**Hand-over after the customer visit: nanoimprint machine for 200 mm wafers**

The customer makes optical wafers in short runs and copies nanopatterns by hand, one wafer at a time. They want an automatic roll-to-plate nanoimprint machine. It copies a master onto polymer film from a roll, then prints resist-coated wafers with that film. We expect to sell ten a year.

**Process**
- Wafers and masters: 200 mm, SEMI M1 outline. Cassettes: SEMI E1, 25 slots, one for blanks and one for prints.
- Film: polycarbonate, 270 × 0.2 mm, on 76.2 mm cores, rolls up to 240 mm in diameter.
- Pressure up to 45 bar, even over the whole wafer.
- Wafer and master up to 180 °C.
- At least 90 mW/cm² at 365 nm on the resist.
- 60 wafers an hour.
- Clean air coming down over open wafers at 0.4 m/s or more.

**Site**
- With doors shut, at most 3.5 m long, 1.35 m wide and 2.6 m high. At most 2,500 kg.
- The cleanroom has a level floor and no crane.
- Available: 400 V three-phase at 32 A, air at 6 bar, nitrogen at 60 bar and 15 normal litres a minute, and DN100 exhaust. There is no cooling water and no vacuum.
- Surfaces are wiped with isopropanol. Oil near the wafers is not accepted.
- Opening a process door must stop motion, heat and UV, and release the pressure.

**Money**
Build cost should stay under €250,000. Ten machines a year can't pay for expensive moulds, dies or patterns.

**Our means**
We are a special-machine builder with assembly, electrical and machining departments and a sheet-metal and welding shop. Regular suppliers cover castings, forgings, plastics, rubber, grinding, heat treatment, plating, optics, circuit boards and automation parts.

## Design

Sizes are in mm.

## Design decisions

**1. The load behind 45 bar.** I design for 50 bar, and the relief valve opens at 50 too: set to 55, it would let the gas pass the design pressure by a tenth. The pressure has to be sealed outside the wafer and its heated chuck, so the seal's mean diameter is 227. At 50 bar that gives 5 N/mm² × 40,470 mm² = 202 kN; at 45 bar it is 182 kN. Sixty wafers an hour leave 60 s for each.

**2. Gas presses the film.** A press roller loads one line at a time and can't hold the whole wafer while it is heated and cured. A rigid plate presses hardest on the wafer's high spots. Nitrogen behind the film presses evenly everywhere, and the site has it at 60 bar. The film itself closes the gas room from below: a ring round the chuck pinches it against an O-ring in the pressure head.

**3. One press, two stations.** Separate presses for master and wafer would need two 182 kN frames and two pressure heads. Instead a shuttle carries two holders 430 apart and brings either one under the head. At that pitch the waiting wafer's edge lies 10 outside the peel roller (430 − 100 − 320), so the film path doesn't cover it.

**4. The force stays inside four columns.** A C-frame with a 230 throat would bend under 182 kN × 0.23 m = 42 kN m and open on one side of the seal. Four 42CrMo4 columns join a bed and a yoke, both 90 thick C45 plate. The columns' Ø30 necks see 202 kN / (4 × 707 mm²) = 71 MPa from the gas alone; preload, fatigue and the yoke's bending beside its window hole are still to be worked out. I estimate that the whole stack gives 0.25, which lowers the seal's squeeze from 24 to 21%; this is to be tested. Plate also avoids a casting pattern.

**5. A wedge shuts the press and holds it.** For 182 kN, a hydraulic piston at 200 bar would need a Ø108 bore, and brings oil into the cleanroom. A direct 5 mm ball screw would need about 160 N m. A 1:16 wedge travels 200 and lifts the ram 12.5: 2.5 to reach the holder, then 10 of lift. The gas pushes the wedge back with 202/16 = 12.6 kN, while friction of 0.1 on two faces holds 40 kN; anything above 12.6 / (2 × 202) = 0.031 is enough. The servo only lifts ram and holder, about 1.3 kN, and squeezes the seal with about 7.5 kN: 8.8 kN × (1/16 + 0.2) = 2.3 kN at the end of travel, against 2.1 kN rated and 6.4 kN for short times. The nitrided steel wedge runs between bronze faces, with about 8 MPa on the shoe.

**6. Light passes through the pressure wall.** A fused-quartz window, Ø250 × 100, stands 10 above the film and takes 245 kN. As a simply supported plate it sees 1.19 × 5 × (125/100)² = 9 MPa; stress beside its support is to be tested. A PEEK cushion spreads the load at about 17 MPa, and 0.5 of play keeps the head's screws from clamping the glass. Sixty LEDs should give 66 W. With three fifths arriving over 330 cm², that is 120 mW/cm², or about 110 under the film.

**7. Heat has to leave as well as enter.** Each chuck has a 3 kW heater and sits on 3 of glass ceramic over a water-cooled base. I estimate 11 W/K, so holding 180 °C takes 11 × 160 = 1.8 kW. The same path cools the 1.4 kJ/K chuck from 170 to 135 °C in about 34 s. A thicker insulator would save power but lengthen the cooling. The site has no water, so a 2.5 kW chiller goes inside.

**8. The film comes off along a line.** Lifting it off all at once could mean working against the air: 0.1 N/mm² × 31,400 mm² = 3.1 kN. Instead, shuttle and film move out in step past a roller on either side of the press, and the film turns up through 90°. The two rollers that touch the imprint face before printing are relieved over 230, so they carry the 270 film by its margins.

**9. An arm serves four places.** Holder, two cassettes and aligner lie round one axis. A single-stage slide with 470 of reach would run into the rear wall, which is only 345 behind that axis. Two 160 links and a fork blade fold up instead.

**10. A long, narrow cabinet.** The film unit is 629 across and the press table 620. Side by side with the walls they need 629 + 620 + 150 = 1,399, which is too wide. So the bays stand in line: electrical, film, press, handler. A welded 304 tube frame carries the skin. The press has its own steel stand, which passes the 638 end opening with 4 to spare on each side, at its soles.

**11. Moving and guarding it.** Four 8 kN castors take over when the six feet are wound in. On a level floor they carry 21.9/4 = 5.5 kN each on average. A bump could leave the weight on two diagonal ones, at 11 kN each, so the way must be flat. A bump that is overlooked would still overload them: they must give way to castors rated above 11 kN, chosen once the centre of gravity is known, which may need more height and a wider seat than the 101 between sill and end member. Coded switches on the five process doors cut drive torque, heat and lamp. The fill valve shuts and the vent valve opens without current.

## Making ten a year

- Frame and stand: sawn tube, drilled in jigs and welded.
- Skin: 1.5 stainless sheet, laser cut and folded; panels and doors are polished, corner covers brushed.
- Bed, yoke, ram plate and table: steel plate, stress-relieved before finish milling, then nickel-plated.
- Columns and roller axles: turned, with ground running faces or bearing seats.
- Film and robot plates: cast aluminium plate bought to thickness, so only outline, seats and holes are cut.
- Gas manifold: 316L, milled and gun-drilled.
- Drip trays: PVC, vacuum formed in a simple hollow tool with 15° draft.
- Bought: servos, ball screws, guides, cylinders, robot joints, valves, heaters, quartz, chiller, vacuum pump, filter units, controls and door fittings.

## Order of assembly

1. Weld the frame; fit feet, castors and floors.
2. Bring in the film unit.
3. Build stand, press, shuttle, head, lamp and robot outside. Slide them in as one unit and screw it down.
4. Add trays, chiller, supply shelf and cassette stage.
5. Fit the bulkhead and lower in the bench-wired mounting plate.
6. Pipe, wire and leak-test; thread the film.
7. Hang and connect panels and doors. Fit and connect the filters, then close the roof.

## Check against the brief

| Target | Verdict |
|---|---|
| 200 mm wafers, SEMI E1 cassettes | Met: Ø206 chucks, two nests with 0.15 play |
| Film and rolls | Met: 290 long rollers, 76.2 core chucks, room for a Ø240 roll |
| 45 bar, even | Frame laid out for 50 bar, but its strength isn't fully shown (see 4); proof pressing and evenness to be tested |
| 180 °C | 1.8 of 3 kW by estimate; to be tested |
| 90 mW/cm² | About 110 expected; to be tested |
| 60 wafers an hour | **Missed at 45 bar and in hot cycles.** The gas room holds about 0.37 l and the machine has no gas store. At 15 normal litres a minute, filling alone takes 0.37 × 45/15 = 1.1 min, and each new stamp needs a filling too. Cooling from 170 to 135 °C takes 34 s, and heating back 49 kJ / (3.0 − 1.5 kW) = 33 s. At a steady temperature and 20 bar, filling takes 30 s; that cycle is to be tested. A gas store alone can't cure 45 bar: one filling a minute takes 0.37 × 45 = 17 normal litres. Question to the buyer: can the site give more nitrogen, and what rate will do in hot cycles? |
| 0.4 m/s clean air | Filters give 0.45 at their faces, but a wafer on the aligner reaches 71 past the last one. Work out the flow there, and move filter or aligner if it falls short; to be tested at the wafers |
| 3.5 × 1.35 × 2.6 m | Met: 3,175 with the key in the lock, 1,188 over knob and signal tower, 2,336 over the roof screws |
| 2,500 kg | Met: 2,232 kg without coolant |
| No crane | **Missed:** an overlooked bump could put 11 kN on a castor rated for 8. With stronger ones it is to be tested: it rolls with 12 under the feet, if the floor lets all four castors bear |
| 400 V, 32 A | Not shown: 20 kW / (1.73 × 400 V) = 29 A holds only for evenly loaded phases. Each heater hangs on two phases; chiller, pump and filters on one each. The fullest phase must be calculated, and the loads spread to suit, before release |
| No water or vacuum on site | Met: chiller and pump inside |
| DN100 exhaust | Open: the machine has four Ø100 spigots. Question to the buyer: are there four connections? If not, it needs a collecting duct |
| No oil near wafers | No oil circuit, but guides, ball screws and wedge take cleanroom grease, which contains oil: the buyer must say whether its grade is allowed |
| Wiping with isopropanol | Stainless skin suits it. The tinted panes are UV-blocking polycarbonate, since isopropanol can craze acrylic; it scratches sooner and is to be tested |
| Door safety | Drawn, but one vent valve alone releases the pressure, and it could stick. The performance level has to be calculated, and the valve doubled if one isn't enough; to be tested |
| €250,000 | Not costed; the parts list must be priced before release. Sawn tube, folded sheet, plate instead of castings, and standard drives serve it |

**Trade-offs I accept.** The chiller can't serve two hot chucks, so they are heated in turn. The wedge drive briefly needs more than its rated thrust, though its short-time peak is three times as high. The film seal is changed from below, with the film out of the way, through the 150 gap between the holders; the shuttle is shifted to reach all of it.

**Not accepted.** A hot cycle takes more than a minute. If the buyer keeps to 60 an hour there, heaters, insulators and chiller must change.

**To do next.** The model that follows has no changes from these yet.

1. Castors: find the centre of gravity, choose them by it, and work out their height and seat. They hold up release, since people could be hurt.
2. Output: get the buyer's answer before release, as it may change gas supply and heating.
3. Also before release: work out the columns' preload and fatigue, the yoke's bending, the fullest phase, the air flow at the aligner and the door safety's performance level; price the parts list; and get the buyer's answers on exhaust and grease.

design.py (build123d, millimetres) builds the pieces and their assembly, and ends with product, the parts list, where each made piece names the folder of its shop programs. Part 1 of 8:

FILE: design.py
"""Automatic nanoimprint machine: roll-fed stamp film, pressed by gas onto a flat wafer and cured by heat and UV.

x runs across the machine (operator's side +x), y along it from the electrical bay to the cassette door, z up from the floor.
"""
import math
from contextlib import contextmanager
from itertools import cycle, islice

from build123d import *


# ---- Skin
LENGTH, WIDTH, HEIGHT = 3100, 1090, 2332
SKIRT, DOOR_TOP, CROWN_FOOT = 85, 2080, 2090
DOOR_H, CROWN_H = DOOR_TOP - SKIRT, HEIGHT - CROWN_FOOT
CHAMFER, CORNER = 120, 176                      # the corner covers' slant, and their reach along each side
SKIN, SEAM = 1.5, 4                             # sheet, gap between panels
BEND = 4                                        # inside radius of the folds on the long brake
STAND_OFF = 25                                  # from the skin's face to the frame
DOOR_DEPTH, PANEL_LIP, COVER_FLANGE, CROWN_FLANGE = 20, 20, 62, 70
SEAMS = (660, 1495, 2330)                       # between electrical, film, press and handler bays
END_HALF = WIDTH / 2 - CORNER
SIDE_L = LENGTH - 2 * CORNER
END_DOOR_W = 2 * (END_HALF - SEAM)
SIDE_DOOR_W = SEAMS[1] - SEAMS[0] - SEAM
BAY_PANEL_W = SEAMS[0] - CORNER - 1.5 * SEAM
HANDLER_PANEL_W = LENGTH - CORNER - SEAMS[2] - 1.5 * SEAM
WINDOW_MARGIN, WINDOW_R, PANE, PANE_LAP = 95, 50, 5, 15
WINDOW_TOP, WINDOW_SILL, FILM_WINDOW_SILL = 1985, 1058, 275
GLAZING_BAR_Z, GLAZING_BAR, MULLION = 1522, 30, (305, 360)
PANEL_SCREW_IN, PANEL_SCREW_Z, COVER_SCREW_Z = 13, (380, 1130, 1780), (420, 1180, 1740)
CROWN_SIDE_SCREWS = [SIDE_L / 2 + k * 625 for k in range(-2, 3)]
CROWN_END_SCREWS = (END_HALF - 250, END_HALF + 250)
CROWN_JOINT_Z, ROOF_SCREW_IN = (50, CROWN_H - 50), 25
COVER_HOLE_Z = (1175, 1365)
CEILING, CEILING_IN = CROWN_FOOT - DOOR_TOP, 20
FFU, FFU_Y, FFU_SEAT = (575, 1175, 242), (1235, 2435), 15  # fan filter units on a 1200 x 600 grid
EXHAUST_D, EXHAUST_PCD, EXHAUSTS = 100, 124, [(-385, y) for y in (480, 1080, 1705, 2620)]  # the third is the chiller's

# ---- Frame of stainless box tube
TUBE, WIDE_TUBE, TUBE_CORNER = 50, 100, 1.5     # the corner's radius, in walls
TUBE_WALL, TIE_WALL, CROSS_WALL = 5, 6, 8       # each as thick as the largest screw that is tapped into it
BASE_H, BASE_TOP, LINTEL_H = 80, 168, 90
LINTEL = DOOR_TOP - LINTEL_H
POST_H = LINTEL - BASE_TOP
FRAME_IN = STAND_OFF + TUBE / 2                 # from the skin's face to the middle of a tube
FRAME_X, JAMB_X = WIDTH / 2 - FRAME_IN, END_HALF - TUBE / 2
CROSS_L, STUB_L = 2 * FRAME_X - TUBE, CORNER - STAND_OFF - TUBE
CROSS_Y = (SEAMS[0] - SEAM / 2, SEAMS[1], SEAMS[2] + SEAM / 2)
FOOT_Y, FOOT_PLATE = (CORNER + TUBE / 2, LENGTH / 2, LENGTH - CORNER - TUBE / 2), 20
FOOT_HEXAGON, FOOT_TOP = (14, 24), 130          # a foot winds in 26: the castors land after 14, and it then rolls 12 clear
CASTOR_X, CASTOR_TOP, CASTOR_PLATE, CASTOR_HOLES, CASTOR_TRAIL, WHEEL_D, WHEEL_DROP = 235, 116, 10, 75, 25, 80, 62
WHEEL_W = 50
FLOOR, FLOOR_LIP, FLOOR_PLAY, FLOOR_SCREW_X = 2, 22, 3, 245
FLOOR_PAN_L, FLOOR_PAN_SCREWS = SEAMS[1] - SEAMS[0] - WIDE_TUBE - 10, 560
FLOOR_BEARER_X, FLOOR_SCREW_Y, FLOOR_HOLE = -45, (145, 340), (-68, 190)
FLOOR_BEARER, HANDLER_FLOOR_SCREW_Y = (40, 15), 690
WELD_VENT = 7                                   # in each tube that is welded shut
POST_X = FRAME_X - TUBE / 2                     # the side posts' inner faces

# ---- Door furniture and controls
DOOR_OPEN = 122
PIVOT = (8, 6)                                  # hinge pin, from the door's edge and face
HINGE_L, HINGE_Z = 110, [DOOR_H / 2 + k * 772 for k in (-1, 0, 1)]
HINGE_SCREW_IN, HINGE_SCREW_PITCH, HINGE_LEAF = 19, 36, 3
HINGE_REACH = TUBE - SEAM - PIVOT[0]            # from the pin to the post's side
PULL_IN, PULL_Z, PULL_PITCH = 32, 1085, 160
GUARD_IN, GUARD_Z, GUARD_PITCH = 25, PULL_Z, 68  # the guard switches hold each door right behind its handle
DOOR_SEAL, TOP_SEAL_T, SEAL_DENT = (10, 8), 12, 1  # the shut door's flanges sink 3 into it
STIFFENER, STIFFENER_L, STIFFENER_IN = 20, 1900, 68  # box tube on either side of the tall window
EDGE_STIFFENER, EDGE_STIFFENER_L, EDGE_STIFFENER_IN = (30, 20, 2), 1580, 63  # along the other doors' free edge, up to the request button
LOCK_IN, LOCK_Z, LOCK_THROW, LOCK_SCREW_Z = 34, 1150, 22, 40
HANDLE_H, LOCK_COVER_SCREWS = 22, [(0, z) for z in (-24, 24)]  # the swing handle over the door's face; screw heads on the lock's case
KEEPER_Z, KEEPER_PITCH, ROD_GUIDE_Z, GUIDE_PAD = (126, 2039), 30, (235, 846, 1322, 1950), 5
BUTTON_IN, BUTTON_Z, BUTTON_HOLE = 62, 1752, 22.5
SCREEN, SCREEN_Z, SCREEN_CUTOUT, SCREEN_SCREWS = (300, 550), 1685, (200, 300), (250, 480)
SCREEN_DEPTH, SCREEN_MODULE = 55, (56, 16, 130)  # behind the panel; the connector module on its back
SWITCH_Z, ISOLATOR_U, STOP_U, ISOLATOR_SCREWS = 1237, 150, 360, 68
ISOLATOR, ISOLATOR_DEPTH, ISOLATOR_CLAMP, ISOLATOR_POLES = 54, 72, 50, (16, 0, -16)  # its body behind the panel, and where the wires enter
TOWER_IN, TOWER_H, TOWER_SCREWS, LENS_H, LENS_Z = 62, 222, 160, 25, (-38, -7, 24)

# ---- Electrical bay
PLATE_Y, PLATE_T, PLATE_W, PLATE_Z = 350, 3, 910, (585, 2040)  # the trade's usual plate, tapped as it is
BULKHEAD_T = 2
BULKHEAD_Y = CROSS_Y[0] - WIDE_TUBE / 2 - BULKHEAD_T
VENT_X, VENT_L, VENT_W, VENT_Z = 135, 520, 8, range(227, 308, 20)
CABLE_PORT, CABLE_PORT_D = (-290, 350), 220
HIGH_PORT_X, HIGH_PORT_Z, HIGH_PORT_D = 438, 1945, 50  # for the doors' cables
BRACKET_Z, BRACKET_H, BRACKET_T, BRACKET_PITCH, PLATE_SCREW_X = (665, 1055, 1755), 80, 6, 50, 395
DUCT_W, DUCT_H = 45, 70
DUCT_LEFT, DUCT_RIGHT = -407, 338               # inner sides of the two upright ducts
UPRIGHT_X, WIRE_Y = {-1: DUCT_LEFT - 23, 1: DUCT_RIGHT + 23}, PLATE_Y - 36
DUCTS = {"Row": (DUCT_RIGHT - DUCT_LEFT, [(DUCT_LEFT, z, 0) for z in (1798, 1560, 1402, 1204, 1010)]),  # length; x, z and turn of each start
         "Short": (452, [(DUCT_LEFT, 810, 0)]), "Bottom": (515, [(DUCT_LEFT, 622, 0)]), "Link": (342, [(69, 645, 90)]),
         "Upright": (1385, [(x, 600, 90) for x in UPRIGHT_X.values()])}
RAIL_W, RAIL_H, RAIL_T = 35, 7.5, 1             # IEC 60715 top-hat rail
ROW_Z = (1900, 1678, 1482, 1300, 1105, 912, 725)
RAILS = {"Breaker": (605, -272, ROW_Z[:1]), "Long": (718, -382, ROW_Z[1:5]), "Short": (425, -382, ROW_Z[5:])}  # length, left end, heights
POLE, POLE_PITCH, SLICE, SLICE_CLAMP, TERMINAL, COMB_H = 18, 19.4, 12, 69, 6.2, (21, 9)
FAN_AT, FAN, FAN_DEPTH, FAN_BORE, FAN_HOLES, FAN_FLANGE, GUARD_WIRE = (-345, 1900), 120, 38, 114, 105, 6, 2
DRIVE, DRIVE_X, DRIVE_Z, DRIVE_SCREWS = (102, 240, 290), (165, 271), 805, (60, 310)
DRIVE_PLUGS, SIGNAL_PLUG, SIGNAL_PLUG_Z = ((28, -16), (-30, -112)), (46, 14), 72
DRIVE_PORTS, DRIVE_PORT_Z = (-10, 12), 25       # fieldbus in and out
TRANSFORMERS, TRANSFORMER_L = ((-59, 322, 541), (-3, 292, 519), (53, 262, 497)), 54
SIDE_X, SIDE_EAR, SIDE_CLAMP, SIDE_PITCH = 422, 12, 45, 8.5  # devices screwed to the plate behind the right jamb
MOTION_CONTACTOR, MOTION_CONTACTOR_Z, LAMP_DRIVER, LAMP_DRIVER_Z = (45, 73, 58), (1525, 1660), (60, 100, 125), 1870
SIDE_DEVICES = [*(("Motion contactor", MOTION_CONTACTOR, z) for z in MOTION_CONTACTOR_Z), ("Lamp driver", LAMP_DRIVER, LAMP_DRIVER_Z)]
MARKER_L, MARKER_WALL, TIE_D = 14, 1, 3         # the wires' marker sleeves; cable ties

# ---- Inlets and cable ways; places are (y, z)
MAINS_INLET, MAINS_D, GLAND_THREAD = (420, 560), 18, 32
NITROGEN_INLET, AIR_INLET, UNION_THREAD = (2470, 330), (2530, 330), 16
EARTH_STUD_Y, EARTH_LUG_L = 300, 32
GUARD_PORT_D = 12
TRAY, TRAY_Y, TRAY_Z = (95, 75), (625, 2400), 180        # along the foot of the rear posts
LEDGE, LEDGE_Y, LEDGE_Z = (45, 30), (625, 2915), 1930    # along the head of the front posts
TRAY_SCREW_DOWN, TIE_PITCH = 10, 150
RISER, RISER_L, RISER_Z = (45, 12), 1450, 340     # open tie rails, off which each line sweeps at its own radius
WEB_RISER_Y, POST_RISER_Y = 1125, 1478
TUBE_CLIP, RELIEF_CLIP = (12, 4), (-15, 7)      # the tubes' axes, from the clip's screw and over its foot
HOSE_PITCH, HOSE_CLIP_H, HOSE_CLIP_FOOT = 50, 35, 8  # twin clips; the hoses' axes over the foot

# ---- Stand and table
LEG, LEG_WALL, LEG_X = 80, 5, 235
SOLE, SOLE_PITCH = (160, 90, 12), 126
TABLE_TOP, TABLE_T, TABLE_W, TABLE_Y, TABLE_EARTH = 800, 20, 620, (1270, 3000), (-285, 2220)
BEARER_Y, BEARER_SCREW_Y = (CROSS_Y[1] - LEG / 2, 2600), (1580, 2290, 2560)
TIE_TOP, BEARER_STRIP, STRIP_IN = 250, (50, 14), 10  # the strips are milled level after welding
BEARER_TOP = TABLE_TOP - TABLE_T - BEARER_STRIP[1]
LEG_H = BEARER_TOP - LEG - BASE_TOP - SOLE[2]
TIE_L, TIE_Y = CROSS_Y[2] - CROSS_Y[1] - LEG, (CROSS_Y[1] + CROSS_Y[2]) / 2
CHILLER, CHILLER_Y, CHILLER_PITCH = (520, 360, 400), 1765, 390
MOUNT_D, MOUNT_H = 30, 20                       # rubber mounts: chiller and pump's shelf ride at 11 Hz, and pass on 6% of their 48 Hz
SUPPLY_Z = TIE_TOP + MOUNT_H
CHILLER_OUTLET, CHILLER_PORTS = (EXHAUSTS[2][1] - CHILLER_Y, 200), ((90, 340), (90 + HOSE_PITCH, 340))  # air; coolant back and out
TABLE_CLIP_Y = CHILLER_Y + CHILLER_PORTS[0][0] + HOSE_PITCH / 2
SHELF, SHELF_Y, SHELF_PITCH = (520, 270, 5), 2140, 230
UTILITY_X, UTILITY_HOLES, UTILITY_SCREWS = (-140, 10, 145), (70, 200), (2, 4, 2)  # valve terminal, vacuum pump, air service unit
VALVE_Y, WORK_PORT_X, GAUGE_PORT_X, VALVE_TOP = range(-70, 71, 20), (-30, -12), (12, 30), 80
VALVE_PLUG = (-58, 74, 20)                      # of the valve terminal's multicore cable
PUMP_PORTS, PUMP_TOP = ((-18, 50), (18, 50)), 145  # suction and outlet
DRIP_TRAY, DRIP_TRAY_AT, LOOP_TRAY, LOOP_TRAY_AT = (690, 700, 22), (-25, TIE_Y), (580, 700, 22), (35, 1080)  # under the press, and under the rolling band
DRIP_WALL, DRIP_DRAFT, LEAK_SENSOR, LEAK_SENSOR_IN = 2, 15, (28, 12), 60

# ---- Press
# The yoke gives 0.1, the bed 0.07, columns and holder 0.08: the film seal's squeeze falls from 24 to 21%, at a gap of 3.6% of its cord.
PRESS_Y = 1910
PLATEN, PLATEN_R = (520, 460, 90), 30
COLUMN_D, COLUMN_PLAY, COLUMN_THREAD, COLUMN_PITCH, COLUMN_FOOT = 60, 0.2, 36, (420, 340), 60
BED_TOP, BED_SCREWS = TABLE_TOP + PLATEN[2], (290, 400)
WAY, WAY_FLOOR, GIB, GIB_SCREW_X, GIB_SCREW_Y = (230, 440, 20), 8, (44, 10), 101, (-180, -60, 60, 180)
WEDGE_W, WEDGE_FOOT, WEDGE_L, WEDGE_THIN, WEDGE_SLOPE, WEDGE_TRAVEL = 140, 170, 400, 45, 1 / 16, 200
WEDGE_HEEL, WEDGE_Z = -300, BED_TOP + WAY_FLOOR  # its thick end, from the press axis
WEDGE_SCREW_Y, WEDGE_SCREW_L, PEDESTAL_H = -365, 310, 100  # the press shuts by torque; 10 of spare thread take up 0.6 of tolerance in its height
SHOE_L, SHOE_SCREWS, SHOE_NIPPLE = 200, (90, 120), (0, -18)
RAM_Z, RAM_T, RAM_LIFT = 990, 40, WEDGE_TRAVEL * WEDGE_SLOPE
RAM_BUSH = (72, 72, 88, 18)                     # outside, length, flange, its thickness
ROD_WIPER, GREASE_GROOVE, BUSH_NIPPLE_Z = (70, 7), (4, 1), 5  # the wiper's seat; the groove's width and depth
WAY_WIPER, WAY_WIPER_PITCH = (6, 5), 180
ANVIL_D, ANVIL_GAP, ANVIL_SCREWS = 230, 2.5, (176, 80)
FILM_T, FILM_W, HEAD_Z = 0.2, 270, 1211
FILM_Z = HEAD_Z - 5                             # the film's back runs 3.3 clear of the seal; the rising holder lifts it to the head
HEAD_D, HEAD_H, HEAD_PCD, HEAD_SCREWS, APERTURE = 330, 112, 295, 12, 205
QUARTZ_D, QUARTZ_T, CUSHION = 250, 100, 2
WINDOW_PLAY = 0.5                               # over the ledge, so that the head's screws never clamp the quartz
REFLECTOR_T, REFLECTOR_ARC = 0.5, 359
SEAL_CORD, SEAL_GROOVE = 5, (6.6, 4)            # the window's; groove width and depth
FILM_SEAL_D, FILM_SEAL_CORD, DOVETAIL = 227, 7, (6.2, 5.3, 24)  # mean diameter; the groove's mouth, depth and lean of its walls
GAS_INLET_Z, GAS_NOTCH, HEAD_FLAT, HEAD_LEDGE, WINDOW_SEAL_Z = 16, (36, 16, 1.5), 163, HEAD_H - QUARTZ_T - CUSHION - WINDOW_PLAY, 40
GAS_NOTCH_AT = ((QUARTZ_D - GAS_NOTCH[0] - 1) / 2, 0)  # leads the gas past the ledge, under the window
YOKE_Z = HEAD_Z + HEAD_H
YOKE_TOP, YOKE_BORE = YOKE_Z + PLATEN[2], COLUMN_THREAD + 0.1
COLUMN_TOP = YOKE_TOP - BED_TOP + 44            # over its shoulder on the bed
COLUMN_THREADS = ((-11, -COLUMN_FOOT), (COLUMN_TOP - 54, COLUMN_TOP))
LAMP, LAMP_H, LAMP_ROOM, LAMP_SCREWS, COOLER_T = 270, 30, 224, 246, 20
BOARD, BOARD_R, BOARD_T, BOARD_SCREWS = 210, 8, 1.6, 190
LED_STRINGS, STRING_PITCH, STRING_LEDS, LED_PITCH, BOARD_TERMINAL, THERMAL_FOIL = 10, 15.5, 6, 28, (0, 92), 0.2
LAMP_VOLTS = (24.6, 27.6)                       # of a string at 700 mA: six LEDs of 3.4 to 3.9 V, and five ballasts of 1.2 ohm
COOLER_BORE_Y, COOLER_CROSS_X = 50, 80
MANIFOLD, MANIFOLD_SCREWS, GALLERY_D, GALLERY_Z = (40, 340, 60), 290, 4, 11
CARTRIDGE_Y, GAUGE_Y = (-110, -55, 110), (0, 50)  # regulator, fill valve, vent valve; relief valve, sensor
GAS_PORT, GAS_PORT_DEPTH, CAVITY = 14, 14, ((12, 24), (8, 35))  # ISO 9974-1 M14 x 1.5, flat-faced, for studs with a captive seal ring; a cartridge's chamber and nose bore, with their depths
FILTER_L, FITTING_L = 90, 24
RELIEF_TUBE, RELIEF_TOP = 12, 80
GREASE_X, WEDGE_SWITCH_Y = 92, (-90, 100)
BED_DOWELS, WAY_DOWELS, HEAD_DOWELS = ((-200, 0), (200, 0)), ((-GIB_SCREW_X, -140), (GIB_SCREW_X, 140)), ((0, -HEAD_PCD / 2), (0, HEAD_PCD / 2))

# ---- Ball screw drives and size 15 profile guides
SCREW_D, JOURNAL_D, SCREW_AXIS = 16, 12, 32     # SCREW_AXIS: over the support's mounting face
SERVO_TORQUE, SERVO_RPM, SCREW_EFFICIENCY = 1.9, 3000, 0.9
SUPPORT_L, SUPPORT_FOOT, SUPPORT_HOLES = 90, 12, [(x, z) for x in (-41, 41) for z in (-15, -70)]
NUT_D, NUT_L, NUT_FLANGE, NUT_PCD = 28, 32, 10, 38
MOTOR, MOTOR_PCD, MOTOR_PILOT, MOTOR_SHAFT, MOTOR_FLANGE = 60, 70, 50, 14, 8
BUFFER_AT, BUFFER_L = (27, -18), (14, 24, 64)   # across a screw's axis and toward its support's foot; each stops 1 past the travel
LIMIT_SWITCH, SWITCH_REACH, SWITCH_GAP = (40, 12, 8), 34, 0.8  # from its screw to its tip, and on to what it senses: near enough for aluminium
SLOT_SENSOR = (5, 30)                           # on the cylinders
GUIDE, GUIDE_H, GUIDE_PITCH, GUIDE_SEAT, BLOCK, BLOCK_HOLES = 15, 28, 60, 9.7, (34, 61), 26

# ---- Shuttle and holders; y from the press axis
STATION = 430                                   # holder pitch and shuttle travel
SHUTTLE_Z, SHUTTLE_T, SHUTTLE_W, SHUTTLE_Y = 1133, 15, 340, (-320, 580)
BEAM_X, BEAM, BEAM_Y = 145, (36, 40), (-870, 490)
BEAM_TOP = SHUTTLE_Z - GUIDE_H
BEAM_Z = BEAM_TOP - BEAM[1]
SHUTTLE_RAIL_L, SHUTTLE_BLOCK_Y = 940, (15, 415)
PILLAR_D, PILLAR_THREAD, PILLAR_Y = 40, (10, 26), (-590, -300, 300)
SHUTTLE_SCREW_X, SHUTTLE_SCREW_Y, SHUTTLE_SCREW_L, SHUTTLE_NUT_Y = 65, -770, 508, -315  # it passes beside the master's pin cylinder
NUT_BRACKET, NUT_BRACKET_PITCH = (70, 30, 62), 50
TIE_PLATE, TIE_PLATE_PITCH, TAIL_Y = (100, 12), 60, -815
CYLINDER_TIE_W, CYLINDER_TIE_ROW = 50, 12       # its screws pass beside the air tubes
STEADY_Y, STEADY_T, STEADY_BEARING = -270, 16, (12, 28, 8)  # 6001 at the screw's free end
HOLDER, HOLDER_T, SPIGOT_D = 280, 30, 240
GUIDE_PINS, GUIDE_PIN, PIN_BUSH_D, PIN_BUSH_L = ((-118, -118), (118, 118)), (12, 40), 18, 20
PIN_BUSH_BORE, PIN_BUSH_SLOT = GUIDE_PIN[0] + 0.1, 13  # one bush of each holder is slotted toward the other
WAFER_D, WAFER_T = 200, 0.725                   # SEMI M1
# The insulator is the chuck's cooler too: 11 W/K flow through it to the water. Holding 200 C takes 2 of the heater's 3 kW, and with the heater off
# the chuck's 1.4 kJ/K fall from 170 to 135 C in 33 s. The chucks are hot in turn, so that the chiller's 2.5 kW serve both.
CHUCK_D, CHUCK_T, CHUCK_PCD, HEATER_T, INSULATOR_T = 206, 17, 116, 2, 3
CHUCK_SCREW_Z, DISC_SPRINGS = 8, (10, 5.2, 2.4)  # the screws lean 0.25 with the hot chuck's growth, at 200 MPa, on stacks of 270 N
CHUCK_GROOVES = (42, 90, 140, 188)
RING_D, RING_BORE, RING_PCD = 270, 208, 256
HOLDER_TOP = SHUTTLE_T + HOLDER_T               # over the holder's underside
CHUCK_TOP = HOLDER_TOP + INSULATOR_T + HEATER_T + CHUCK_T
LIFT_PIN_D, LIFT_PIN_PLAY, LIFT_PIN_END, LIFT_PIN_HEAD, LIFT_PIN_PCD, PIN_LIFT = 4, 0.05, 3, (6, 3), 64, 12
LIFT_PIN_TURN, LIFT_PIN_SINK = 20, 0.3          # off the blade's way in; the parked heads under the chuck's face
WORK_LIFT = PIN_LIFT - LIFT_PIN_SINK
PIN_SPRING, PIN_SPRING_AT, PIN_SPRING_SEAT = (10, 0.8, 27), (14, 0), 2  # outside, wire and fitted length; its seat in the spider
PIN_SPRING_FREE, PIN_SPRING_COILS = 40, 9       # 6.6 N hold the pins down against the vacuum's 2.9
SPIDER_D, SPIDER_T = 76, 5
SPIDER_ROOM = (SPIDER_D + 2, SPIDER_T + PIN_LIFT + 1)
PIN_CYLINDER, PIN_CYLINDER_HOLES, PIN_STROKE, PIN_PORT_Z = (40, 50), 28, 15, (14, 30)
SHUTTLE_SWITCH_Y = (SHUTTLE_Y[0] - 5, SHUTTLE_Y[1] - STATION + 5)  # the plate uncovers one at each end of its travel

# ---- Lines to the holders and the lamp
PORT, PORT_PITCH, PORT_DEPTH, PORT_Z = 10, 1, 11, 30  # ISO 261 M10 x 1; in the holder's rear side
ELBOW_OUT, ELBOW_LEG, ELBOW_RISE, GLAND_BEND = 11, 18, 35, 7
ORIFICE = 0.6                                   # behind a torn film it passes 3 g/s, which the open line carries off at under 4 bar
COOLANT_BORE, COOLANT_Y, VACUUM_BORE, VACUUM_WELL, LEAD_BORE = 6, 75, 4, 4.5, 6
CHUCK_GROOVE, STEM, STEM_GRIP = (2, 0.5), (6, 3, 22), 8
STEM_Z = CHUCK_TOP - CHUCK_T + STEM_GRIP - STEM[2]
STEM_SEAL, BASE_SEAL = (7.5, 1.5, 8.4, 2), (223, 3, 4, 2.3)  # mean diameter and cord; the recess's diameter or the groove's width, and depth
GAP_PORT, HOLDER_EARTH = (-92, -48), (20, PORT_Z)
HEATER_STUB, HEATER_STUB_D, HEATER_PINS = (-78, 40), 16, 9  # two phases and earth on this circle, 6.8 apart in the clear
SENSOR_STUB, SENSOR_STUB_D, LEAD_STUB_L = (-70, -24), 8, 5  # both thermocouples, 64 from the mains
BAND = (8, 8, 6, 6, 6, 6, 6, 6, 4, 4)           # for wafer and master in turn: coolant, gap vacuum, chuck vacuum, heater, thermocouples
BAND_X, BAND_Y, BAND_R = -211, -305, 80         # its clamp on the shuttle, and its rolling bend
FENCE, FENCE_Y, FENCE_SCREW_Y = (2, 60), (-120, 400), (-60, 340)  # on the shuttle's rear edge; the lines are tied to it
BAND_CLAMP, BAND_CLAMP_PITCH, BAND_SQUEEZE = (84, 20, 15), 72, 0.5
LOOP_SHELF_Y, LOOP_SHELF_T, LOOP_SHELF_SCREWS, LOOP_CLAMP_Y = (880, 1340), 5, (940, 1280), 1320
LOOP_Y = PRESS_Y + BAND_Y - STATION - 30        # the bend rolls half as far as the shuttle: from here to 50 short of the shelf's end
LOOP_SHELF_Z = SHUTTLE_Z + SHUTTLE_T - 2 * BAND_R

# ---- Film path; places are (y, z)
WEB_X, WEB_T = -PLATEN[0] / 2, 20               # face of the plates that carry the rollers
WEB_Y, WEB_Z = (CROSS_Y[0] - 40, 1350), (BASE_TOP + 7, LINTEL - 7)
WEB_NOTCHES = (((WEB_Y[1], TABLE_TOP - TABLE_T / 2), WEB_Y[1] - TABLE_Y[0] + 12, TABLE_T + 10, 11),  # middle, depth, height, radius: for the table
               ((WEB_Y[0], CABLE_PORT[1] + 20), 80, CABLE_PORT_D, 40))                               # and for the cables
ANGLE, ANGLE_T, ANGLE_HOLE, ANGLE_PITCH = 80, 8, 50, 44
ANGLE_FLOAT = 1.5                               # each way in each leg: the plate is set true to the press, whatever the welded frame does
ROLLER_D, ROLLER_L, ROLLER_BORE, ROLLER_FLOAT, RUBBER_T = 60, 290, 41, 0.1, 5
ROLLER_RELIEF = (230, 1)                        # rollers on the film's imprint face carry it by its margins only
ROLLER_BEARING = SPINDLE_BEARING = (25, 47, 12)  # 6005
SHOULDER_D, RELIEF_D, CIRCLIP = 31, 24.6, (23.9, 1.2)  # beside and between the bearing seats; DIN 471 groove and ring
AXLE_ROOT_D, AXLE_PILOT, AXLE_THREAD, REAR_BEARING = 34, (20, 5), (8, 22), 8
FEED_HUB, FEED_BORE, HUB_KEYWAY = (40, 40), 35, 3.3  # diameter and length of the hub in each end of the feed roller's tube
KEY_SIZE, KEY_Z, HUB_KEY = (8, 7, 32), (FEED_HUB[1] - ROLLER_L) / 2 + 2, (5, 5, 20)
UNWIND, REWIND, FEED = (1020, 520), (950, 1540), (1230, 1680)
FULL_ROLL_D, USED_ROLL_D, CORE_D = 240, 130, 76.2
# The film comes down round the entry roller and goes up round the peel roller. A holder leaves the press with the film running in step,
ENTRY_ROLLER, PEEL_ROLLER = [(PRESS_Y + y, FILM_Z + ROLLER_D / 2) for y in (-290, 290)]
TENSION_ROLLER, TURN_ROLLER = (790, 1300), (ENTRY_ROLLER[0] - ROLLER_D - FILM_T, 1560)
RETURN_ROLLER, PINCH_ROLLER = (PEEL_ROLLER[0], FEED[1]), (FEED[0], FEED[1] + ROLLER_D + FILM_T)
HOUSING_D, HOUSING_L, HOUSING_FLANGE, HOUSING_PCD = 80, 85, (118, 12), 102
SPINDLE_BACK = WEB_X - WEB_T - HOUSING_FLANGE[1]  # the gear motors' mounting face
HUB_KEY_Z = SPINDLE_BACK - 13
CARRIER, CARRIER_TOP, CARRIER_PITCH = (30, 90), 30, 70
SLIDE, SLIDE_HOLES, SLIDE_STROKE = (42, 93, 120), (34, 90), 20  # guided cylinder, 25 bore
PINCH_LIFT = SLIDE_STROKE - 3                   # stroke is left when the nip shuts, so that all 290 N press the film: 145 N of grip
ROCKER_T, ROCKER_ARM, ROCKER_BRIDGE, ROCKER_PIVOT = 16, 15, (35, 62), 50  # heights over the pinch roller's axis
ROCKER_IN, ROCKER_GAP, ROCKER_PIN = ROLLER_L / 2 + ROLLER_FLOAT + 4, 0.5, (8, 40)
ROCKER_EYE = 12                                 # metal under the pin and under the axle's screws
CLEVIS_SLOT = ROCKER_EYE + ROCKER_BRIDGE[1] - ROCKER_PIVOT + ROCKER_GAP
NIP_BEAM, NIP_BEAM_PITCH = (50, 110), 70        # holds the cylinder over the film's middle
SLIDE_PORT_Z, SLIDE_PORT_L, SLIDE_RODS = (-22, 22), 18, (-33, 33)
CARRIER_FACE = (SLIDE[0] + CARRIER[0]) / 2      # over the plate; the tension cell stands out as far
CELL_D, CELL_PLUG, CELL_PLUG_D, CELL_PLUG_L = 72, 25, 14, 40
BARREL, BARREL_PITCH, BARREL_L = 12, 1, 45      # a sensor's, IEC 60947-5-2 M12 x 1
ROLL_SENSOR, SENSOR_POST, SENSOR_POST_PITCH = (800, UNWIND[1]), (20, 30, 280), 16
SLIDE_Z = CARRIER_TOP + 10 + SLIDE[2] / 2       # its middle over the roller's axis, drawn in
NIP_BEAM_AT = (PINCH_ROLLER[0], PINCH_ROLLER[1] + ROCKER_PIVOT + SLIDE_Z + PINCH_LIFT)
YOKE_SIDE_SCREWS = [(y, YOKE_Z + PLATEN[2] / 2 + z) for y in (-110, 110) for z in (-22, 22)]
IONISER, IONISER_PITCH = (PRESS_Y + 370, 1480), 24

# ---- Wafer handler
LOAD_BEARING, LOAD_REACH = -62, 425             # from the robot's axis to the wafer holder
ROBOT = (-LOAD_REACH * math.cos(math.radians(LOAD_BEARING)), PRESS_Y + STATION - LOAD_REACH * math.sin(math.radians(LOAD_BEARING)))
LINK_L, LINK_R, LINK_H, LINK_FLOOR, LINK_COVER, FOLD = 160, 48, 56, 8, 2, 100
LINK_COVER_END, LINK_COVER_SCREWS = 115, [(x, y) for x in (0, 100) for y in (-42, 42)]
JOINT_BODY, JOINT_L, JOINT_PCD, JOINT_STEP, OUTPUT_PCD, LINK_SUMP = 58, 36, 75, 6, 32, 3
BLADE_REACH, BLADE_T, BLADE_Z, HAND_T = 240, 2, 1203, 10
BLADE_PADS, BLADE_PAD = ((BLADE_REACH - 60, 0), (BLADE_REACH + 43, -50), (BLADE_REACH + 43, 50)), (8, 0.4)
BLADE_SCREWS = [(x, y) for x in (48, 72) for y in (-18, 18)]
TRUNK_D, TRUNK_BORE, TRUNK_Z = 90, 60, 710
TRUNK_TOP = BLADE_Z - HAND_T - 2 * LINK_H - 6 * JOINT_STEP
ROBOT_LIFT = (-115, 65)
MAST, MAST_FACE, MAST_SCREW_X = (200, 20, 440), 100, (-80, -30, 30, 80)
MAST_RAIL_X, MAST_RAIL_L, MAST_RAIL_Z = 70, 340, 608
CARRIAGE_H, CARRIAGE_WING, CARRIAGE_SHELF, CARRIAGE_BLOCK_Z = 130, 15, 25, (-32, -98)
LIFT_SCREW_Z, LIFT_SCREW_L, BUFFER_SINK = 440, 300, 10
LIFT_SWITCH_Z = (TRUNK_Z - CARRIAGE_H + ROBOT_LIFT[0] + 3, TRUNK_Z + ROBOT_LIFT[1] - 5)
CASSETTE_BEARINGS, CASSETTE_REACH, CASSETTE_Z = (-15, 21), 470, 1080
CASSETTE_X, CASSETTE_W, CASSETTE_H = (-105, 114), 233, 203
H_BAR, H_BAR_X, H_RAILS = (12.7, 6), 25, (160, 176)  # SEMI E1 end wall: the cross bar's width and height, its place, and the two rails inside and outside
SLOT, SLOT_PITCH, FIRST_SLOT, SLOTS = 1.7, 6.35, 25.4, 25  # SEMI E1, 200 mm
NEST_X, NEST_W, NEST_FLOOR, NEST_SCREWS = (-95, 122), 190, 8, [(-75, -60), (-75, 60), (90, 0)]
NEST_BLOCK, NEST_FENCE, NEST_PLAY, NEST_LEAD = (24, 40, 5), 7, 0.15, 2
STAGE_T, STAGE_PILLARS = 15, [(165, 2530), (275, 2680), (275, 2770), (210, 2960)]
STAGE_Z = CASSETTE_Z - NEST_FLOOR - STAGE_T
ALIGNER_BEARING, ALIGNER_REACH, ALIGNER_Z = 54, 325, 1130  # finds each wafer's middle and notch before it goes onto the holder
ALIGNER_MOTOR, ALIGNER_PILOT, ALIGNER_HOLES, ALIGNER_SHAFT = (42, 60), 22, 31, (8, 35)  # NEMA 17
ALIGNER_CHUCK_D, ALIGNER_HUB, SHAFT_FLAT, CHUCK_PASSAGE, CHUCK_RECESS = 40, (20, 18), 3.5, 6, 0.5
EDGE_SENSOR, EDGE_SENSOR_TURN, EDGE_SENSOR_SCREWS = (50, 24, 88), 105, [(WAFER_D / 2 + x, 0) for x in (-5, 25)]

# ---- Fasteners
CLEAR = {3: 3.4, 4: 4.5, 5: 5.5, 6: 6.6, 8: 9, 10: 11, 12: 13.5, 36: 37}
CAP_HEAD = {3: 5.5, 4: 7, 5: 8.5, 6: 10, 8: 13, 10: 16, 12: 18}
COUNTERBORE = {3: 6.5, 4: 8, 5: 10, 6: 11, 8: 15, 10: 18, 12: 20}
KEY = {3: 2.5, 4: 3, 5: 4, 6: 5, 8: 6, 10: 8, 12: 10}
PITCH = {3: 0.5, 4: 0.7, 5: 0.8, 6: 1, 8: 1.25, 10: 1.5, 12: 1.75, 14: 1.5, 16: 1, 20: 2.5, 22: 1.5, 32: 1.5, 36: 4}
NUTS, THIN_NUTS = {8: (13, 6.8), 20: (30, 18), 36: (55, 31)}, {12: (18, 6), 16: (24, 8), 32: (36, 5)}
CLINCH_HOLE, DOWEL, DOWEL_SLOT = 6.4, (8, 20), (9, 8.03)  # the slot takes the second dowel of a pair
DOWEL_DEPTH = DOWEL[1] / 2 + 2
FRAME_HOLE = CLEAR[6]                           # for an M5 into the welded frame
TIGHT, SEAT_M6 = 0.03, 0.012                    # under size: a pressed pin's hole; a bearing's seat, ISO 286 M6
SEAT_K5, SEAT_S6, SLIP = 0.006, 0.08, 0.03      # over size: a journal, ISO 286 k5; a pressed bush, s6; and a spigot's under size

X, Y, Z = Vector(1, 0, 0), Vector(0, 1, 0), Vector(0, 0, 1)
ADD, CUT = Mode.ADD, Mode.SUBTRACT
MIDDLE = [(0, 0)]


# ======================================================================== Features
# Each works on the part being built. A sketch across "x" has the coordinates (y, z), across "y" (x, z), across "z" (x, y).

def about(size, middle=0):
    return middle - size / 2, middle + size / 2


def corners(u, v, at=(0, 0)):
    return [(a, b) for a in about(u, at[0]) for b in about(v, at[1])]


def polar(radius, angle, at=(0, 0)):
    return at[0] + radius * math.cos(math.radians(angle)), at[1] + radius * math.sin(math.radians(angle))


def bolt_circle(d, count=4, start=45, at=(0, 0)):
    return [polar(d / 2, start + 360 * k / count, at) for k in range(count)]


def across(axis, at):
    return {"x": Plane.YZ.offset(at), "y": Plane.XZ.offset(-at), "z": Plane.XY.offset(at)}[axis]


def pull(sketch, axis, span, mode):
    extrude(sketch.sketch, amount=abs(span[1] - span[0]), dir={"x": X, "y": Y, "z": Z}[axis], mode=mode)


def pads(axis, span, u, v, places=MIDDLE, r=0, mode=ADD):
    """Rectangles u by v with corner radius r, extruded over span."""
    with BuildSketch(across(axis, min(span))) as sketch:
        with Locations(*places):
            RectangleRounded(u, v, r) if r else Rectangle(u, v)
    pull(sketch, axis, span, mode)


def pockets(axis, span, u, v, places=MIDDLE, r=0):
    pads(axis, span, u, v, places, r, CUT)


def block(x, y, z, mode=ADD):
    pads("z", z, abs(x[1] - x[0]), abs(y[1] - y[0]), [(sum(x) / 2, sum(y) / 2)], mode=mode)


def bosses(axis, span, d, places=MIDDLE, bore=0, mode=ADD):
    with BuildSketch(across(axis, min(span))) as sketch:
        with Locations(*places):
            Circle(d / 2)
            if bore:
                Circle(bore / 2, mode=CUT)
    pull(sketch, axis, span, mode)


def holes(axis, span, d, places=MIDDLE):
    bosses(axis, span, d, places, mode=CUT)


def counterbored(axis, span, d, places, depth=None):
    """Holes for cap screws whose heads sink into the face at span[1]."""
    holes(axis, span, CLEAR[d], places)
    holes(axis, (span[1] - math.copysign(depth or d + 1, span[1] - span[0]), span[1]), COUNTERBORE[d], places)


def hole_and_slot(span, places):
    """For a piece that slips over two dowels: the slot points at the hole, and takes up the error in their distance."""
    first, second = places
    holes("z", span, DOWEL[0], [first])
    slots("z", span, *DOWEL_SLOT, [second], math.degrees(math.atan2(second[1] - first[1], second[0] - first[0])))


def dowel_holes(face, way, places, pressed=False):
    """In a level face, upward (1) or downward (-1)."""
    span = (face, face + way * DOWEL_DEPTH)
    if pressed:
        holes("z", span, DOWEL[0] - TIGHT, places)
    else:
        hole_and_slot(span, places)


def gallery(axis, face, end, d, places, port=PORT, depth=PORT_DEPTH):
    """Deep holes from a face, each behind a tapped port."""
    holes(axis, (face, end), d, places)
    holes(axis, (face, face + math.copysign(depth, end - face)), port, places)


def slots(axis, span, length, width, places, turn=0, mode=CUT):
    with BuildSketch(across(axis, min(span))) as sketch:
        with Locations(*places):
            SlotOverall(length, width, rotation=turn)
    pull(sketch, axis, span, mode)


def hexagon(axis, span, flats, mode=ADD):
    with BuildSketch(across(axis, min(span))) as sketch:
        RegularPolygon(flats / 2, 6, major_radius=False)
    pull(sketch, axis, span, mode)


def profile(axis, span, outline, mode=ADD):
    """An outline of corners (u, v) or (u, v, radius), extruded over span."""
    with BuildSketch(across(axis, min(span))) as sketch:
        Polygon(*[p[:2] for p in outline], align=None)
        for u, v, radius in (p for p in outline if len(p) == 3):
            fillet(sketch.vertices().sort_by_distance((u, v, 0))[0], radius)
    pull(sketch, axis, span, mode)


def both_sides(half):
    """A whole outline from its right half."""
    return half + [(-p[0], *p[1:]) for p in reversed(half)]


def folded(axis, span, line, t=SKIN, r=BEND):
    """Bent sheet: one face follows line, and the metal lies to its left."""
    points = [Vector(*p) for p in line]
    normals = [Z.cross((b - a).normalized()) for a, b in zip(points, points[1:])]
    face, back = [], []
    for p, a, b in zip(points, normals[:1] + normals, normals + normals[-1:]):
        q, turn = p + (a + b) * (t / (1 + a.dot(b))), a.cross(b).Z
        radii = [(), ()] if abs(turn) < 1e-6 else [(r + t,), (r,)] if turn > 0 else [(r,), (r + t,)]
        face.append((p.X, p.Y, *radii[0]))
        back.append((q.X, q.Y, *radii[1]))
    profile(axis, span, face + back[::-1])


def tray(w, h, depth, lip=0):
    """A panel with four flanges toward +y, from its lower left corner; the upright ones may have a return lip."""
    bend, gap = BEND + SKIN, SKIN + 0.2
    line = [(0, depth), (0, 0), (w, 0), (w, depth)]
    folded("z", (bend, h - bend), [(lip, depth), *line, (w - lip, depth)] if lip else line)
    folded("x", (bend, w - bend), [(depth, h), (0, h), (0, 0), (depth, 0)])
    pads("y", (bend, depth), w - 2 * gap, SKIN, [(w / 2, z) for z in about(h - SKIN, h / 2)])
    if not lip:
        pads("y", (bend, depth), SKIN, h - 2 * gap, [(x, h / 2) for x in about(w - SKIN, w / 2)])


def box_tube(axis, span, u, v, wall, at=(0, 0)):
    pads(axis, span, u, v, [at], TUBE_CORNER * wall)
    pockets(axis, span, u - 2 * wall, v - 2 * wall, [at], (TUBE_CORNER - 1) * wall)


def turned(outline, mode=ADD):
    """A solid of revolution about z from corners (radius, z)."""
    with BuildSketch(Plane.XZ) as sketch:
        Polygon(*outline, align=None)
    revolve(sketch.sketch, Axis.Z, mode=mode)


def plan_outline(inset):
    """The machine's eight-sided plan about its middle, set in from the skin."""
    x, y, cut = WIDTH / 2 - inset, LENGTH / 2 - inset, CHAMFER - inset * (2 - math.sqrt(2))
    return both_sides([(x - cut, -y), (x, cut - y), (x, y - cut), (x - cut, y)])


# ======================================================================== Standard parts

def make_cap_screw(d, length):
    with BuildPart() as screw:
        bosses("z", (-length, 0), d)
        bosses("z", (0, d), CAP_HEAD[d])
        hexagon("z", (0.45 * d, d), KEY[d], CUT)
    return screw.part


def make_flange_screw(d, length):
    with BuildPart() as screw:
        add(make_cap_screw(d, length))
        bosses("z", (0, d / 4), 2.5 * d)
    return screw.part


def make_button_screw(d, length):
    rim, height = {4: 3.8, 5: 4.75, 6: 5.25}[d], 0.55 * d
    with BuildPart() as screw:
        with BuildSketch(Plane.XZ):
            with BuildLine():
                Polyline((0.4 * d, height), (0, height), (0, -length), (d / 2, -length), (d / 2, 0), (rim, 0), (rim, 0.08 * d))
                RadiusArc((0.4 * d, height), (rim, 0.08 * d), d)
            make_face()
        revolve(axis=Axis.Z)
        hexagon("z", (0.2 * d, height), 0.6 * d, CUT)
    return screw.part


def make_set_screw(d, length):
    with BuildPart() as screw:
        bosses("z", (-length, 0), d)
        hexagon("z", (-0.4 * d, 0), d / 2, CUT)
    return screw.part


def make_nut(d, sizes=NUTS):
    flats, height = sizes[d]
    with BuildPart() as nut:
        hexagon("z", (0, height), flats)
        holes("z", (0, height), d)
    return nut.part


def make_clinch_nut():
    with BuildPart() as nut:
        bosses("z", (0, 2), 8.7, bore=5)
        bosses("z", (-0.9, 0), CLINCH_HOLE, bore=5)
    return nut.part


def make_ring(d, bore, length):
    with BuildPart() as ring:
        bosses("z", (0, length), d, bore=bore)
    return ring.part


def make_inner_ring(bore, outside, width):
    return make_ring(bore + 0.32 * (outside - bore), bore, width)


def make_outer_ring(bore, outside, width):
    return make_ring(outside, bore + 0.32 * (outside - bore) + 0.1, width)


def make_o_ring(mean_d, cord):
    with BuildPart() as ring:
        Torus(mean_d / 2, cord / 2)
    return ring.part


def make_circlip():
    groove, t = CIRCLIP
    with BuildPart() as ring:
        bosses("z", (0, t), groove + 6)
        pads("z", (0, t), 12, 6, [(0, groove / 2 + 1.4)], 2)
        holes("z", (0, t), groove)
        pockets("z", (0, t), 2, groove, [(0, groove / 2)])
        holes("z", (0, t), 2, [(x, groove / 2 + 2) for x in about(7)])
    return ring.part


def make_grommet(hole, wall):
    """Its flange lies on z = 0, and its lip snaps out behind the wall."""
    r = hole / 2
    with BuildPart() as grommet:
        turned([(r - 2, 2), (r + 3, 2), (r + 3, 0), (r, 0), (r, -wall), (r + 0.7, -wall), (r - 1, -wall - 3), (r - 2, -wall - 3), (r - 3, -wall), (r - 3, 1)])
    return grommet.part


def make_dowel(d, length):
    with BuildPart() as pin:
        bosses("z", (0, length), d)
        chamfer(pin.edges().filter_by(GeomType.CIRCLE), d / 10)
    return pin.part


def make_port_plug():
    with BuildPart() as plug:
        bosses("z", (-8, 0), PORT)
        bosses("z", (0, 3), 14)
        hexagon("z", (-2, 3), 5, CUT)
    return plug.part


def make_elbow(tube, bore, orifice=0):
    """Screws into a port at z = 0; the line leaves along +x."""
    with BuildPart() as elbow:
        bosses("z", (-7, 0), PORT)
        hexagon("z", (0, 4), 13)
        bosses("z", (4, ELBOW_OUT + 7), 13)
        bosses("x", (0, ELBOW_LEG), tube + 4, [(0, ELBOW_OUT)])
        holes("z", (-7, -4), orifice or bore + 0.5)
        holes("z", (-4, ELBOW_OUT + 4), bore + 0.5)
        holes("x", (0, ELBOW_LEG), bore, [(0, ELBOW_OUT)])
        holes("x", (8, ELBOW_LEG), tube, [(0, ELBOW_OUT)])
    return elbow.part


def make_lead_elbow():
    """The same for wires, which slide through a swept bend."""
    with BuildPart() as gland:
        with BuildLine(Plane.XZ) as way:
            FilletPolyline((0, 0), (0, ELBOW_OUT), (ELBOW_LEG, ELBOW_OUT), radius=GLAND_BEND)
        with BuildSketch():
            Circle(4.5)
            Circle(LEAD_BORE / 2, mode=CUT)
        sweep(path=way.line)
        bosses("z", (-7, 0), PORT)
        hexagon("z", (0, 3.5), 13)
        holes("z", (-7, 3.5), LEAD_BORE)
        bosses("x", (ELBOW_LEG - 8, ELBOW_LEG), 11, [(0, ELBOW_OUT)], LEAD_BORE)
    return gland.part


def make_grease_nipple():
    with BuildPart() as nipple:
        turned([(0.8, -5.5), (3, -5.5), (3, 3), (2.2, 5), (3.25, 7), (3.25, 8), (2, 10), (0.8, 10)])
        hexagon("z", (0, 3), 7)
        holes("z", (0, 3), 1.6)
    return nipple.part


def make_buffer(length):
    with BuildPart() as buffer:
        bosses("z", (-8, 0), 5)
        hexagon("z", (0, length - 6), 9)
        bosses("z", (length - 6, length), 8.5)
    return buffer.part


def make_limit_switch():
    """About its screw; it senses what passes its tip, toward +x."""
    length, w, h = LIMIT_SWITCH
    with BuildPart() as switch:
        pads("z", (0, h), length, w, [(SWITCH_REACH - length / 2, 0)], 1)
        holes("z", (0, h), CLEAR[4])
    return switch.part


def make_slot_sensor():
    """From the middle of its face, where its lead leaves along +x; its own grub screw clamps it in the cylinder's slot."""
    w, length = SLOT_SENSOR
    with BuildPart() as sensor:
        block((-w, 0), about(w), about(length))
        holes("x", (-1, 0), 2.5, [(0, length / 2 - w)])
    return sensor.part


# ======================================================================== Frame

def make_base_rail():
    pans = [y - LENGTH / 2 for bay in zip(SEAMS, SEAMS[1:]) for y in about(FLOOR_PAN_SCREWS, sum(bay) / 2)]
    with BuildPart() as rail:
        box_tube("y", about(SIDE_L), TUBE, BASE_H, TUBE_WALL)
        holes("z", (-BASE_H / 2, 0), 22, [(0, y - LENGTH / 2) for y in FOOT_Y])
        holes("z", (0, BASE_H / 2), 5, [(0, y) for y in pans])
    return rail.part


def keeper_holes(z):
    holes("y", (-TUBE / 2, 0), 5, [(END_DOOR_W / 2 - LOCK_IN, v) for v in about(KEEPER_PITCH, z)])


def make_sill():
    with BuildPart() as sill:
        box_tube("x", about(2 * END_HALF), TUBE, BASE_H, TUBE_WALL)
        holes("z", (0, BASE_H / 2), 5, [(x, 0) for x in about(2 * FLOOR_SCREW_X)])
        keeper_holes(KEEPER_Z[0] - BASE_TOP + BASE_H / 2)
    return sill.part

def vented_tube(axis, length, u, v, wall):
    """Lies level, and is welded shut at both ends."""
    box_tube(axis, about(length), u, v, wall)
    holes("z", (-v / 2, 0), WELD_VENT)


def make_base_stub():
    with BuildPart() as stub:
        vented_tube("y", STUB_L, TUBE, BASE_H, TUBE_WALL)
    return stub.part


def make_base_end_member():
    with BuildPart() as member:
        vented_tube("x", CROSS_L, TUBE, BASE_H, TUBE_WALL)
    return member.part


def web_angle_holes(y=0):
    return [(WEB_X + ANGLE_HOLE, v) for v in about(ANGLE_PITCH, y)]


def make_base_cross_member():
    """Tapped for the stand's soles and for the web plate's angle."""
    with BuildPart() as member:
        box_tube("x", about(CROSS_L), WIDE_TUBE, BASE_H, CROSS_WALL)
        holes("z", (0, BASE_H / 2), 8, [(x, 0) for leg in (-LEG_X, LEG_X) for x in about(SOLE_PITCH, leg)])
        holes("z", (0, BASE_H / 2), 6, web_angle_holes())
    return member.part


def make_foot_plate():
    with BuildPart() as plate:
        pads("z", (0, FOOT_PLATE), 40, TUBE)
        holes("z", (0, FOOT_PLATE), 20)
    return plate.part


def make_castor_plate():
    with BuildPart() as plate:
        pads("z", (0, CASTOR_PLATE), STUB_L, STUB_L)
        holes("z", (0, CASTOR_PLATE), 8, corners(CASTOR_HOLES, CASTOR_HOLES))
    return plate.part


def floor_bearer(screw, *ends):
    """A flat bar between two members of the base, flush with their tops; the origin is its screw's place."""
    block(about(FLOOR_BEARER[0]), [y - screw for y in ends], (-FLOOR_BEARER[1], 0))
    holes("z", (-FLOOR_BEARER[1], 0), 5)


def make_short_floor_bearer():
    with BuildPart() as bearer:
        floor_bearer(FLOOR_SCREW_Y[0], STAND_OFF + TUBE, CORNER)
    return bearer.part


def make_long_floor_bearer():
    with BuildPart() as bearer:
        floor_bearer(FLOOR_SCREW_Y[1], CORNER + TUBE, CROSS_Y[0] - WIDE_TUBE / 2)
    return bearer.part


def make_handler_floor_bearer():
    with BuildPart() as bearer:
        floor_bearer(HANDLER_FLOOR_SCREW_Y, CORNER + TUBE, LENGTH - CROSS_Y[2] - WIDE_TUBE / 2)
    return bearer.part


def post_rows(side):
    """The y of the five posts on the operator's side (1) or the rear (-1)."""
    return FOOT_Y[0], CROSS_Y[0], SEAMS[1] - side * SEAM / 2, CROSS_Y[2], FOOT_Y[2]


def make_post(width, left, right):
    """An upright seen from outside, its face at y = 0. left, right: what is fixed to that half of it."""
    with BuildPart() as post:
        box_tube("z", (0, POST_H), width, TUBE, TUBE_WALL, (0, TUBE / 2))
        for side, uses in ((-1, left), (1, right)):
            wall = (0, side * width / 2)
            if "hinges" in uses:
                holes("x", wall, 5, [(HINGE_SCREW_IN, v) for z in HINGE_Z for v in about(HINGE_SCREW_PITCH, SKIRT + z - BASE_TOP)])
            if "cover" in uses:
                holes("x", wall, 5, [(TUBE / 2, z - BASE_TOP) for z in COVER_SCREW_Z])
            if "bulkhead" in uses:
                holes("x", wall, 5, [(TUBE / 2, v) for z in BRACKET_Z for v in about(BRACKET_PITCH, z - BASE_TOP)])
            if "panel" in uses:
                edge = 0 if width > TUBE else SEAM - TUBE / 2
                for span, d in (((0, TUBE / 2), FRAME_HOLE), ((TUBE / 2, TUBE), 12)):  # the head passes through the inner wall
                    holes("y", span, d, [(side * (edge + PANEL_SCREW_IN), z - BASE_TOP) for z in PANEL_SCREW_Z])
            if "switch" in uses:
                x = side * (width / 2 - GUARD_IN + SEAM / 2)
                holes("y", (0, TUBE / 2), 4, [(x, z) for z in about(GUARD_PITCH, GUARD_Z - BASE_TOP)])
                holes("y", (0, TUBE), GUARD_PORT_D, [(x, GUARD_Z - BASE_TOP)])
            if "riser" in uses:
                holes("y", (TUBE / 2, TUBE), 4, [(post_rows(-1)[2] - POST_RISER_Y, RISER_Z + u - BASE_TOP) for u, _ in strip_screws(RISER_L)])
            if "trays" in uses:
                holes("y", (TUBE / 2, TUBE), 5, [(0, z + size[1] - TRAY_SCREW_DOWN - BASE_TOP) for size, z in ((TRAY, TRAY_Z), (LEDGE, LEDGE_Z))])
    return post.part


def make_hinge_jamb():
    return make_post(TUBE, "cover", "hinges")


def make_lock_jamb():
    return make_post(TUBE, "", "cover")


def make_switch_jamb():
    return make_post(TUBE, "switch", "cover")


def make_corner_post():
    return make_post(TUBE, "cover", "panel")


def make_mirrored_corner_post():
    return make_post(TUBE, "panel, trays", "cover")


def make_hinge_post():
    return make_post(WIDE_TUBE, "panel, bulkhead", "hinges, trays")


def make_middle_post():
    return make_post(WIDE_TUBE, "switch", "hinges, trays, riser")


def make_switch_post():
    return make_post(WIDE_TUBE, "switch, trays", "panel, bulkhead")


def make_top_rail():
    with BuildPart() as rail:
        box_tube("y", about(SIDE_L), TUBE, LINTEL_H, TUBE_WALL)
        holes("z", (0, LINTEL_H / 2), 5, [(0, u - SIDE_L / 2) for u in CROWN_SIDE_SCREWS])
    return rail.part


def make_lintel():
    with BuildPart() as lintel:
        box_tube("x", about(2 * END_HALF), TUBE, LINTEL_H, TUBE_WALL)
        holes("z", (0, LINTEL_H / 2), 5, [(u - END_HALF, 0) for u in CROWN_END_SCREWS])
        keeper_holes(KEEPER_Z[1] - LINTEL - LINTEL_H / 2)
    return lintel.part


def make_top_stub():
    with BuildPart() as stub:
        vented_tube("y", STUB_L, TUBE, LINTEL_H, TUBE_WALL)
    return stub.part


def make_top_end_member():
    with BuildPart() as member:
        vented_tube("x", CROSS_L, TUBE, LINTEL_H, TUBE_WALL)
    return member.part


def make_top_cross_member():
    with BuildPart() as member:
        box_tube("x", about(CROSS_L), WIDE_TUBE, LINTEL_H, TIE_WALL)
        holes("z", (-LINTEL_H / 2, 0), 6, web_angle_holes())
    return member.part


def make_levelling_foot():
    with BuildPart() as foot:
        turned([(0, 0), (45, 0), (45, 7), (40, 11), (16, FOOT_HEXAGON[0]), (10, FOOT_HEXAGON[0]), (10, FOOT_TOP), (0, FOOT_TOP)])
        hexagon("z", FOOT_HEXAGON, 22)
    return foot.part
